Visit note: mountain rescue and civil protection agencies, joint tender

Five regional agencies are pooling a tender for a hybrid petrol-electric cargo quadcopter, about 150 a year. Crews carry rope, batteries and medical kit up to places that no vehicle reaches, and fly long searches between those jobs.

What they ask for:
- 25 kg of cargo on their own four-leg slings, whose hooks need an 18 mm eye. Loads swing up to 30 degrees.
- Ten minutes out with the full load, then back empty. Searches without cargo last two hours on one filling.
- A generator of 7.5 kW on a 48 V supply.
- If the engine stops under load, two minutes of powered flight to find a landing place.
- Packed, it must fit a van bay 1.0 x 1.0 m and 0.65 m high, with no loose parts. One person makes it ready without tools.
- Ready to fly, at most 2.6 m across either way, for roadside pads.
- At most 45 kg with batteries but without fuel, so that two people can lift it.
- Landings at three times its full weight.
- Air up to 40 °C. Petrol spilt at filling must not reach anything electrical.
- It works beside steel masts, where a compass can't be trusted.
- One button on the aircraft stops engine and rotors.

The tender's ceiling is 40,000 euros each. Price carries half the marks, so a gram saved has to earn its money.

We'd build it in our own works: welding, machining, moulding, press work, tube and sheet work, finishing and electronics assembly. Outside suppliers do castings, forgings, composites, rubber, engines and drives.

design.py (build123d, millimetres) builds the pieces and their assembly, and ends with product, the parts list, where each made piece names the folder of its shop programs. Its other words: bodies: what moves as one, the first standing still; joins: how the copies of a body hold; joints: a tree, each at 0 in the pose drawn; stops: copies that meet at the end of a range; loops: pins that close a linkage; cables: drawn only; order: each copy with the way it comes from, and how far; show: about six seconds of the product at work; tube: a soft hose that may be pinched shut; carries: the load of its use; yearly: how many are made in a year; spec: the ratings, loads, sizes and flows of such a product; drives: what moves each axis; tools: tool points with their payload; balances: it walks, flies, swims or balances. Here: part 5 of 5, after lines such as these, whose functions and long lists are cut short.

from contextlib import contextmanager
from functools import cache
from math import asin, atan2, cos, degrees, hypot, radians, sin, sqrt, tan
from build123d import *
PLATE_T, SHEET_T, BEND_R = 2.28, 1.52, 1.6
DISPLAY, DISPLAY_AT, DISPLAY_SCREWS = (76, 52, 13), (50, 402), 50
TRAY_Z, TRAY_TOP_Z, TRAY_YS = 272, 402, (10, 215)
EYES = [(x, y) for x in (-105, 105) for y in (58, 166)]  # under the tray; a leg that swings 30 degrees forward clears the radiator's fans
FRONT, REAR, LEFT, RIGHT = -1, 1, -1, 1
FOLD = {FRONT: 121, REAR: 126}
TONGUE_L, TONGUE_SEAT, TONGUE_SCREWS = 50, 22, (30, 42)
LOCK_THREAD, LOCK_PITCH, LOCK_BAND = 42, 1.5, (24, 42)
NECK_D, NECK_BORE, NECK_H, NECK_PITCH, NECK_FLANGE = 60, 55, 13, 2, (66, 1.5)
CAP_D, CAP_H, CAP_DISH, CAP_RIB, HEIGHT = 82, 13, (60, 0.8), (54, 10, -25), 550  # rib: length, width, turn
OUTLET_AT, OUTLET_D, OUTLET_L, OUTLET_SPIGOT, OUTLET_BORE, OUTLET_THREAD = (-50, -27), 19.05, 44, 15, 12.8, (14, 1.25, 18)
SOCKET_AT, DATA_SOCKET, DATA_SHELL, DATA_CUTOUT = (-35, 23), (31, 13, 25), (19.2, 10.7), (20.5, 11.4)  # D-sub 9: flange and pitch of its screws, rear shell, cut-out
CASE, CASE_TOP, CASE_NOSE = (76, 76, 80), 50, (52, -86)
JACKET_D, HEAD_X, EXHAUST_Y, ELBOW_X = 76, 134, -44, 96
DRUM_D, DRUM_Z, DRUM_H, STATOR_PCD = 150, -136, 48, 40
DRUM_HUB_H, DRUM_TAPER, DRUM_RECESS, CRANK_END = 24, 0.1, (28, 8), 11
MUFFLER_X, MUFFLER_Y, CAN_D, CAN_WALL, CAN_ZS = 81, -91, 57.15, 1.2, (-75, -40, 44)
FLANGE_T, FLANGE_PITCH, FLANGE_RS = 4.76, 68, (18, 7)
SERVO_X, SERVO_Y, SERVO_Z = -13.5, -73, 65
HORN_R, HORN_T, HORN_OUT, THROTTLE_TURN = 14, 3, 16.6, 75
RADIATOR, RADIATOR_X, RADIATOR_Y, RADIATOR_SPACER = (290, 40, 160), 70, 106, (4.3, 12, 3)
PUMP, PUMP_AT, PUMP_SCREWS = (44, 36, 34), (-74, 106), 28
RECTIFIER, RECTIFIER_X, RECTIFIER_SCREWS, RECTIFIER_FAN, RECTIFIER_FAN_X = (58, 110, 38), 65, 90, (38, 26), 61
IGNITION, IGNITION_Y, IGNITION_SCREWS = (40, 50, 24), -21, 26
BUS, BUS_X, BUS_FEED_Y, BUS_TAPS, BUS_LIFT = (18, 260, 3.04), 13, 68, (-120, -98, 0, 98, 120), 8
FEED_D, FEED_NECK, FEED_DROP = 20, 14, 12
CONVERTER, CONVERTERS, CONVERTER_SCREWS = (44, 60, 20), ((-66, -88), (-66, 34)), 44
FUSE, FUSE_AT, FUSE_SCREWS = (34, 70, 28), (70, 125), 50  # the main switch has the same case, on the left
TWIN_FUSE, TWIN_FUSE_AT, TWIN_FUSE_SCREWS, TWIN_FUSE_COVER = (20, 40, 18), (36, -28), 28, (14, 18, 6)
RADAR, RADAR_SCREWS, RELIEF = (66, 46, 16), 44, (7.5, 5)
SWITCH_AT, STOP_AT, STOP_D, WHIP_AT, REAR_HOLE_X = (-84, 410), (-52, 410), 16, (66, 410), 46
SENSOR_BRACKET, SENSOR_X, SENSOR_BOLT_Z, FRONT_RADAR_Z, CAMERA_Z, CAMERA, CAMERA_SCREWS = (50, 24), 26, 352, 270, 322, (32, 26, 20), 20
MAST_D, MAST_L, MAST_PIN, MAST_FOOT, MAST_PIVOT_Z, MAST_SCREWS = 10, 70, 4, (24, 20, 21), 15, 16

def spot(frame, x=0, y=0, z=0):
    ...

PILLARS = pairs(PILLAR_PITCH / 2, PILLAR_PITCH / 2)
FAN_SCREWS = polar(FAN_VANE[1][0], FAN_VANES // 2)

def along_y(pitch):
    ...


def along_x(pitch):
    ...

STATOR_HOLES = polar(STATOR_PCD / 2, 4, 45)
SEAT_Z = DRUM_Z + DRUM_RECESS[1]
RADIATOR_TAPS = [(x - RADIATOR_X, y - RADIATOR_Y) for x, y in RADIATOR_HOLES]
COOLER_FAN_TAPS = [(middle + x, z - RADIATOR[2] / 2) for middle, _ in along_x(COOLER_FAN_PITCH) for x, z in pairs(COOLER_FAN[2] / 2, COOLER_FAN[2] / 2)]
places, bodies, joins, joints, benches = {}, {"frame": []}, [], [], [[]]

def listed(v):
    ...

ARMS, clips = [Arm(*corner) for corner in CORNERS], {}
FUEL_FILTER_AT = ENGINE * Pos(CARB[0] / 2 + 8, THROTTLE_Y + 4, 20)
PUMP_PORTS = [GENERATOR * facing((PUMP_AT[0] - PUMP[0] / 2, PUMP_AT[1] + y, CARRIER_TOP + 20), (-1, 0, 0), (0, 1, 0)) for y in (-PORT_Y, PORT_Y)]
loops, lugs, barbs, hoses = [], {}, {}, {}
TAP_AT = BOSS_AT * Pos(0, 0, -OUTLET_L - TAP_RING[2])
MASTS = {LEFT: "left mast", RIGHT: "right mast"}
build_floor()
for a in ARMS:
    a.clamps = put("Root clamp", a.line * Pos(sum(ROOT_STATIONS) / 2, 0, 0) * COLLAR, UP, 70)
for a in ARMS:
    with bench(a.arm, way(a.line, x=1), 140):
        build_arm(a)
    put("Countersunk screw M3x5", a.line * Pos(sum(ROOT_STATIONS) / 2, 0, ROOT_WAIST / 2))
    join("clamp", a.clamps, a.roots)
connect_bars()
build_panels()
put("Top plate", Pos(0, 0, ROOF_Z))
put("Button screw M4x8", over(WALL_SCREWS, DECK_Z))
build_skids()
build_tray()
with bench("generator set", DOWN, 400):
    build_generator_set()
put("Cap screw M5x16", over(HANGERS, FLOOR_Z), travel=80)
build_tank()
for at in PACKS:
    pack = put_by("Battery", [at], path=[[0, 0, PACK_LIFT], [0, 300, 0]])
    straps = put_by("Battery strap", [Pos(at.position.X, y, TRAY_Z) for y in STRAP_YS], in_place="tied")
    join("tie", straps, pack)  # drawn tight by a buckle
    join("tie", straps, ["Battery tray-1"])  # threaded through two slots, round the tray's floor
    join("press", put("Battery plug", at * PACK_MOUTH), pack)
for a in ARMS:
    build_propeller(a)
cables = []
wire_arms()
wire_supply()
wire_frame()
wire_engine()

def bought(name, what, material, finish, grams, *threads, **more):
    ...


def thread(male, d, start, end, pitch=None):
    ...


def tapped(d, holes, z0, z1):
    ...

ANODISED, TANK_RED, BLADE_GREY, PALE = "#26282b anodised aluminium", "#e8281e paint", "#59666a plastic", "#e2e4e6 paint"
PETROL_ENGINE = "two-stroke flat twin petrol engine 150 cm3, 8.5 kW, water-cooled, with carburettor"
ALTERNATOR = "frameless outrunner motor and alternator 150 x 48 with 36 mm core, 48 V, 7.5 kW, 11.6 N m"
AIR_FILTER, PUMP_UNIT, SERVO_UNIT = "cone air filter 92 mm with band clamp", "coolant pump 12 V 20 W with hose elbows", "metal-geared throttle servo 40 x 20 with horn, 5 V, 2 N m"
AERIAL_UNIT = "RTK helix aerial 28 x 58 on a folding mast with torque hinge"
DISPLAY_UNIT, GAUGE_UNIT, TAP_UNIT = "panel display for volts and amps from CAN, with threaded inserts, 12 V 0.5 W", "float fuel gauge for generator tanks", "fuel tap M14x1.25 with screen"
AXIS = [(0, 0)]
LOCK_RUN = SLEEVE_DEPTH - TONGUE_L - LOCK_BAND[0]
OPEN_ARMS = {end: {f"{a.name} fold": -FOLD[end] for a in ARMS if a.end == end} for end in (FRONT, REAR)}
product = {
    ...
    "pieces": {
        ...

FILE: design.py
        **bought("Crankcase", PETROL_ENGINE, "aluminium", "aluminium", 720, *tapped(6, PILLARS, CASE_TOP, CASE_TOP - 17), *tapped(5, STATOR_HOLES, CASE_NOSE[1], CASE_NOSE[1] + 14)),
        **bought("Cylinder", PETROL_ENGINE, "aluminium", PALE, 560, *[thread(False, 5, (MUFFLER_X + x, EXHAUST_Y, 0), (MUFFLER_X + x, EXHAUST_Y + 13, 0)) for x, _ in along_x(FLANGE_PITCH)]),
        **bought("Crankshaft", PETROL_ENGINE, "steel", "steel", 820, thread(True, 12, (0, 0, SEAT_Z + 1), (0, 0, DRUM_Z - CRANK_END))),
        **bought("Connecting rod", PETROL_ENGINE, "steel", "steel", 55), **bought("Piston", PETROL_ENGINE, "aluminium", "aluminium", 105),
        **bought("Main bearing", PETROL_ENGINE, "bearing steel", "steel", 106), **bought("Nose bearing", PETROL_ENGINE, "bearing steel", "steel", 16), **bought("Crank seal", PETROL_ENGINE, "rubber FKM", "black rubber", 8),
        **bought("Spark plug", PETROL_ENGINE, "steel and ceramic", "nickel", 16), **bought("Plug cap", PETROL_ENGINE, "silicone", "#55585c rubber", 14), **bought("Hose elbow", PETROL_ENGINE, "brass", "brass", 18),
        **bought("Carburettor", PETROL_ENGINE, "aluminium", "aluminium", 190), **bought("Throttle", PETROL_ENGINE, "brass", "brass", 16, *tapped(3, [(HORN_R, 0)], HORN_OUT - SERVO_X, HORN_OUT - SERVO_X - HORN_T)), **bought("Fuel filter", PETROL_ENGINE, "aluminium", "#45484c anodised aluminium", 9),
        **bought("Alternator stator", ALTERNATOR, "electrical steel and copper", "#262424 paint", 1740),
        **bought("Alternator rotor", ALTERNATOR, "steel and magnets", "#2c2d2f paint", 980, *tapped(4, FAN_SCREWS, 0, 4)),
        **bought("Filter base", AIR_FILTER, "rubber NBR", "black rubber", 55), **bought("Filter ring", AIR_FILTER, "steel", "chrome", 14), **bought("Filter element", AIR_FILTER, "gauze", "#c8382e plastic", 45),
        **bought("Filter cap", AIR_FILTER, "PA6", "#3a3c3e plastic", 20), **bought("Filter button", AIR_FILTER, "PA6", "chrome", 1), **bought("Filter band", AIR_FILTER, "stainless steel", "stainless steel", 12),
        **bought("Servo case", SERVO_UNIT, "PA6-GF30", "black plastic", 57), **bought("Servo horn", SERVO_UNIT, "aluminium", "aluminium", 3, *tapped(3, [(HORN_R, 0)], HORN_OUT, HORN_OUT - HORN_T)),
        **bought("Radiator", "aluminium radiator 290 x 160 x 40 with header tank and 1.1 bar cap", "aluminium", PALE, 980, *tapped(4, RADIATOR_TAPS, 0, -11),
                 *[thread(False, 4, (x, RADIATOR[1] / 2, z), (x, RADIATOR[1] / 2 - 9, z)) for x, z in COOLER_FAN_TAPS]),
        **bought("Radiator fan", "fan 140 x 38 with finger guard, 12 V 42 W, 420 m3/h", "PBT", "black plastic", 380),
        **bought("Coolant pump", PUMP_UNIT, "PPS", "black plastic", 105, *tapped(4, along_x(PUMP_SCREWS), 0, 8)), **bought("Pump elbow", PUMP_UNIT, "brass", "brass", 18),
        **bought("Rectifier", "three-phase active rectifier and starter 48 V 200 A, with current limit, heat sink and fan", "aluminium", "aluminium", 450, *tapped(4, along_y(RECTIFIER_SCREWS), 0, 8)),
        **bought("Ignition unit", "twin capacitor ignition 12 V 8 W with Hall input, potted", "aluminium", "aluminium", 130, *tapped(4, along_x(IGNITION_SCREWS), 0, 8)),
        **bought("Data socket", "D-sub 9 panel socket", "steel", "nickel", 7, *tapped(3, along_x(DATA_SOCKET[2]), 0, 5)), **bought("Data plug", "D-sub 9 moulded plug", "PVC", "#9db4c8 plastic", 4),

        **bought("Filler cap", "vented fuel cap M60x2 with seal", "steel", "chrome", 95, thread(False, NECK_D, (0, 0, 5), (0, 0, NECK_H + 0.6), NECK_PITCH)),
        **bought("Strainer", "filler strainer 54 mm", "PA6", "white plastic", 10),
        **bought("Gauge body", GAUGE_UNIT, "PA6", "#35373a plastic", 45), **bought("Gauge window", GAUGE_UNIT, "PA6", "#b8c4d4 plastic", 1),
        **bought("Fuel tap", TAP_UNIT, "brass", "brass", 50, thread(True, OUTLET_THREAD[0], (0, 0, 0), (0, 0, 16), OUTLET_THREAD[1])), **bought("Tap lever", TAP_UNIT, "PA6", "black plastic", 4),

        **bought("Battery", "lithium polymer pack 6S 22.2 V 22 Ah 25C with protection and thermistor", "lithium polymer", "#2b2f36 plastic", 2500),
        **bought("Fuse holder", "fuse holder with slow 250 A, 58 V fuse", "PA6-GF30", "black plastic", 85, *tapped(4, along_y(FUSE_SCREWS), 0, 8)),
        **bought("Main switch", "solid-state main switch 60 V 400 A with precharge, and volt and amp meter on CAN", "aluminium", "#26282b paint", 130, *tapped(4, along_y(FUSE_SCREWS), 0, 8)),
        **bought("Battery plug", "keyed two-pole anti-spark plug, 250 A", "PA6 and copper", "red plastic", 55),
        **bought("Twin fuse holder", "holder with cover and two 5 A, 58 V blade fuses", "PA6-GF30", "black plastic", 20, *tapped(4, along_y(TWIN_FUSE_SCREWS), 0, 8)),
        **bought("Feed-through", "insulated feed-through stud M6, 250 A", "brass in PA6-GF30", "black plastic", 16, *tapped(6, AXIS, BUS_LIFT, -PLATE_T - FEED_DROP), thread(True, FEED_NECK, (0, 0, -1), (0, 0, -PLATE_T - FEED_DROP), 1)),
        **bought("Feed-through nut", "nylon panel nut M14x1", "PA6", "black plastic", 1, thread(False, FEED_NECK, (0, 0, 0), (0, 0, 5), 1)),
        **bought("Cable lug M5", "crimp lug 10 mm2 M5", "copper", "tin", 4), **bought("Small cable lug M5", "crimp lug 1.5-2.5 mm2 M5", "copper", "tin", 2), **bought("Cable lug M6", "crimp lug 25 mm2 M6, barrel sleeved", "copper", "tin", 8),
        **bought("Converter", "DC converter 48 V to 12 V 15 A, potted", "aluminium", "aluminium", 110, *tapped(4, along_y(CONVERTER_SCREWS), 0, 8)),
        **bought("Flight controller", "flight controller with two inertial units and two supply inputs, 5 V 3 W", "aluminium", "#e07020 paint", 75),
        **bought("Radio", "control, telemetry and video radio, 12 V 6 W", "aluminium", "#3a3c3e paint", 75), **bought("Satellite receiver", "RTK satellite receiver with heading from two aerials, 5 V 1 W", "aluminium", "#3a3c3e paint", 30),
        **bought("Satellite aerial", AERIAL_UNIT, "ASA", "black plastic", 32), **bought("Mast foot", AERIAL_UNIT, "aluminium", ANODISED, 20, *tapped(3, along_x(MAST_SCREWS), 0, 7)),

        **bought("Stop button", "latching stop button 16 mm with two break contacts and one make contact, 3 A", "PA6", "red plastic", 14, thread(True, STOP_D, (0, 0, 0), (0, 0, -9), 1)),
        **bought("Stop button nut", "panel nut M16x1", "PA6", "black plastic", 1, thread(False, STOP_D, (0, 0, 0), (0, 0, 3), 1)),
        **bought("Radio aerial", "bulkhead whip aerial", "TPE", "black plastic", 14, thread(True, 6, (0, 0, 0), (0, 0, -8), 0.75)),
        **bought("Ignition switch", "toggle switch 12 V 6 A", "PA6 and brass", "nickel", 6, thread(True, 6, (0, 0, 0), (0, 0, 8), 0.75)),
        **bought("Radar", "24 GHz range radar, 12 V 1.5 W", "ASA", "black plastic", 60, *tapped(4, along_x(RADAR_SCREWS), 0, 8)),
        **bought("Camera", "HD camera, 12 V 2 W", "aluminium", "#26282b paint", 35, *tapped(4, along_x(CAMERA_SCREWS), 0, 8)),
        **bought("Display case", DISPLAY_UNIT, "ABS", "#e6e8ec plastic", 42, *tapped(3, [(x, -16) for x, _ in along_x(DISPLAY_SCREWS)], 0, 6)), **bought("Display screen", DISPLAY_UNIT, "glass", "#5a5a50 plastic", 3),
    },
    "bodies": bodies,
    "joins": joins,
    "joints": joints,
    "stops": [{"joint": f"{a.name} fold", "at": -FOLD[a.end], "between": [a.tongues[0], a.forks[0]]} for a in ARMS],
    "loops": loops,
    "drives": [
        # 0.08 N m per ampere: 110 A rated, 190 A at the peak. A rotor lifts 123 N at 2,200 rpm, 184 N at 2,650 (8.6 N m) and 320 N at 3,500 (15 N m).
        *[{"joint": a.rotor, "by": a.motor_parts[:2], "rated": 9, "peak": 15, "speed": 21000} for a in ARMS],
        # the alternator also starts the engine, whose 8.5 kW at 7,200 rpm is 11.3 N m
        {"joint": "crankshaft", "by": ["Alternator stator-1", "Alternator rotor-1"], "rated": 11.6, "peak": 16, "speed": 43200},
        {"joint": "throttle servo", "by": ["Servo case-1", "Servo horn-1"], "rated": 0.65, "peak": 2, "speed": 400},
    ],
    "tools": [{"on": "Battery tray-1", "at": [0, (EYES[0][1] + EYES[1][1]) / 2, TRAY_Z - 30], "payload_kg": 25}],
    "balances": True,
    "carries": [{"on": [f"Cargo eye-{k + 1}" for k in range(len(EYES))], "newtons": 245}],
    "cables": cables,
    "order": benches[0],
    "show": [
        {"move": OPEN_ARMS[FRONT], "seconds": 1},
        {"move": {**OPEN_ARMS[REAR], **{name: 90 for name in MASTS.values()}}, "seconds": 1},
        {"move": {f"{a.name} lock.slide": a.parked - TONGUE_L - LOCK_RUN for a in ARMS}, "seconds": 0.5},
        {"move": {f"{a.name} lock.{k}": v for a in ARMS for k, v in (("slide", a.parked - TONGUE_L), ("turn", 360 * LOCK_RUN / LOCK_PITCH))}, "seconds": 0.6},
        {"move": {name: angle for a in ARMS for name, angle in a.spread.items()}, "seconds": 0.9},
        {"move": {"throttle servo": THROTTLE_TURN, "crankshaft": -720, **{a.rotor: -360 * a.hand for a in ARMS}}, "seconds": 1},
        {"move": {"crankshaft": -3600, **{a.rotor: -1800 * a.hand for a in ARMS}}, "seconds": 1.6, "steady": True},
    ],
    "spec": {"grams": 37000, "size": [None, None, HEIGHT], "volts": 48, "watts": 7500, "flows": [
        {"of": "petrol", "bar": 0.05, "in": listed(spot(TAP_AT, z=34)), "out": listed(spot(FUEL_FILTER_AT, z=4)), "open": {"fuel tap": 0}, "shut": {"fuel tap": -90}, "bore": 2},
        {"of": "water", "bar": 1, "in": listed(spot(PUMP_PORTS[0], z=4)), "out": listed(spot(PUMP_PORTS[1], z=4)), "bore": 5}]},
}
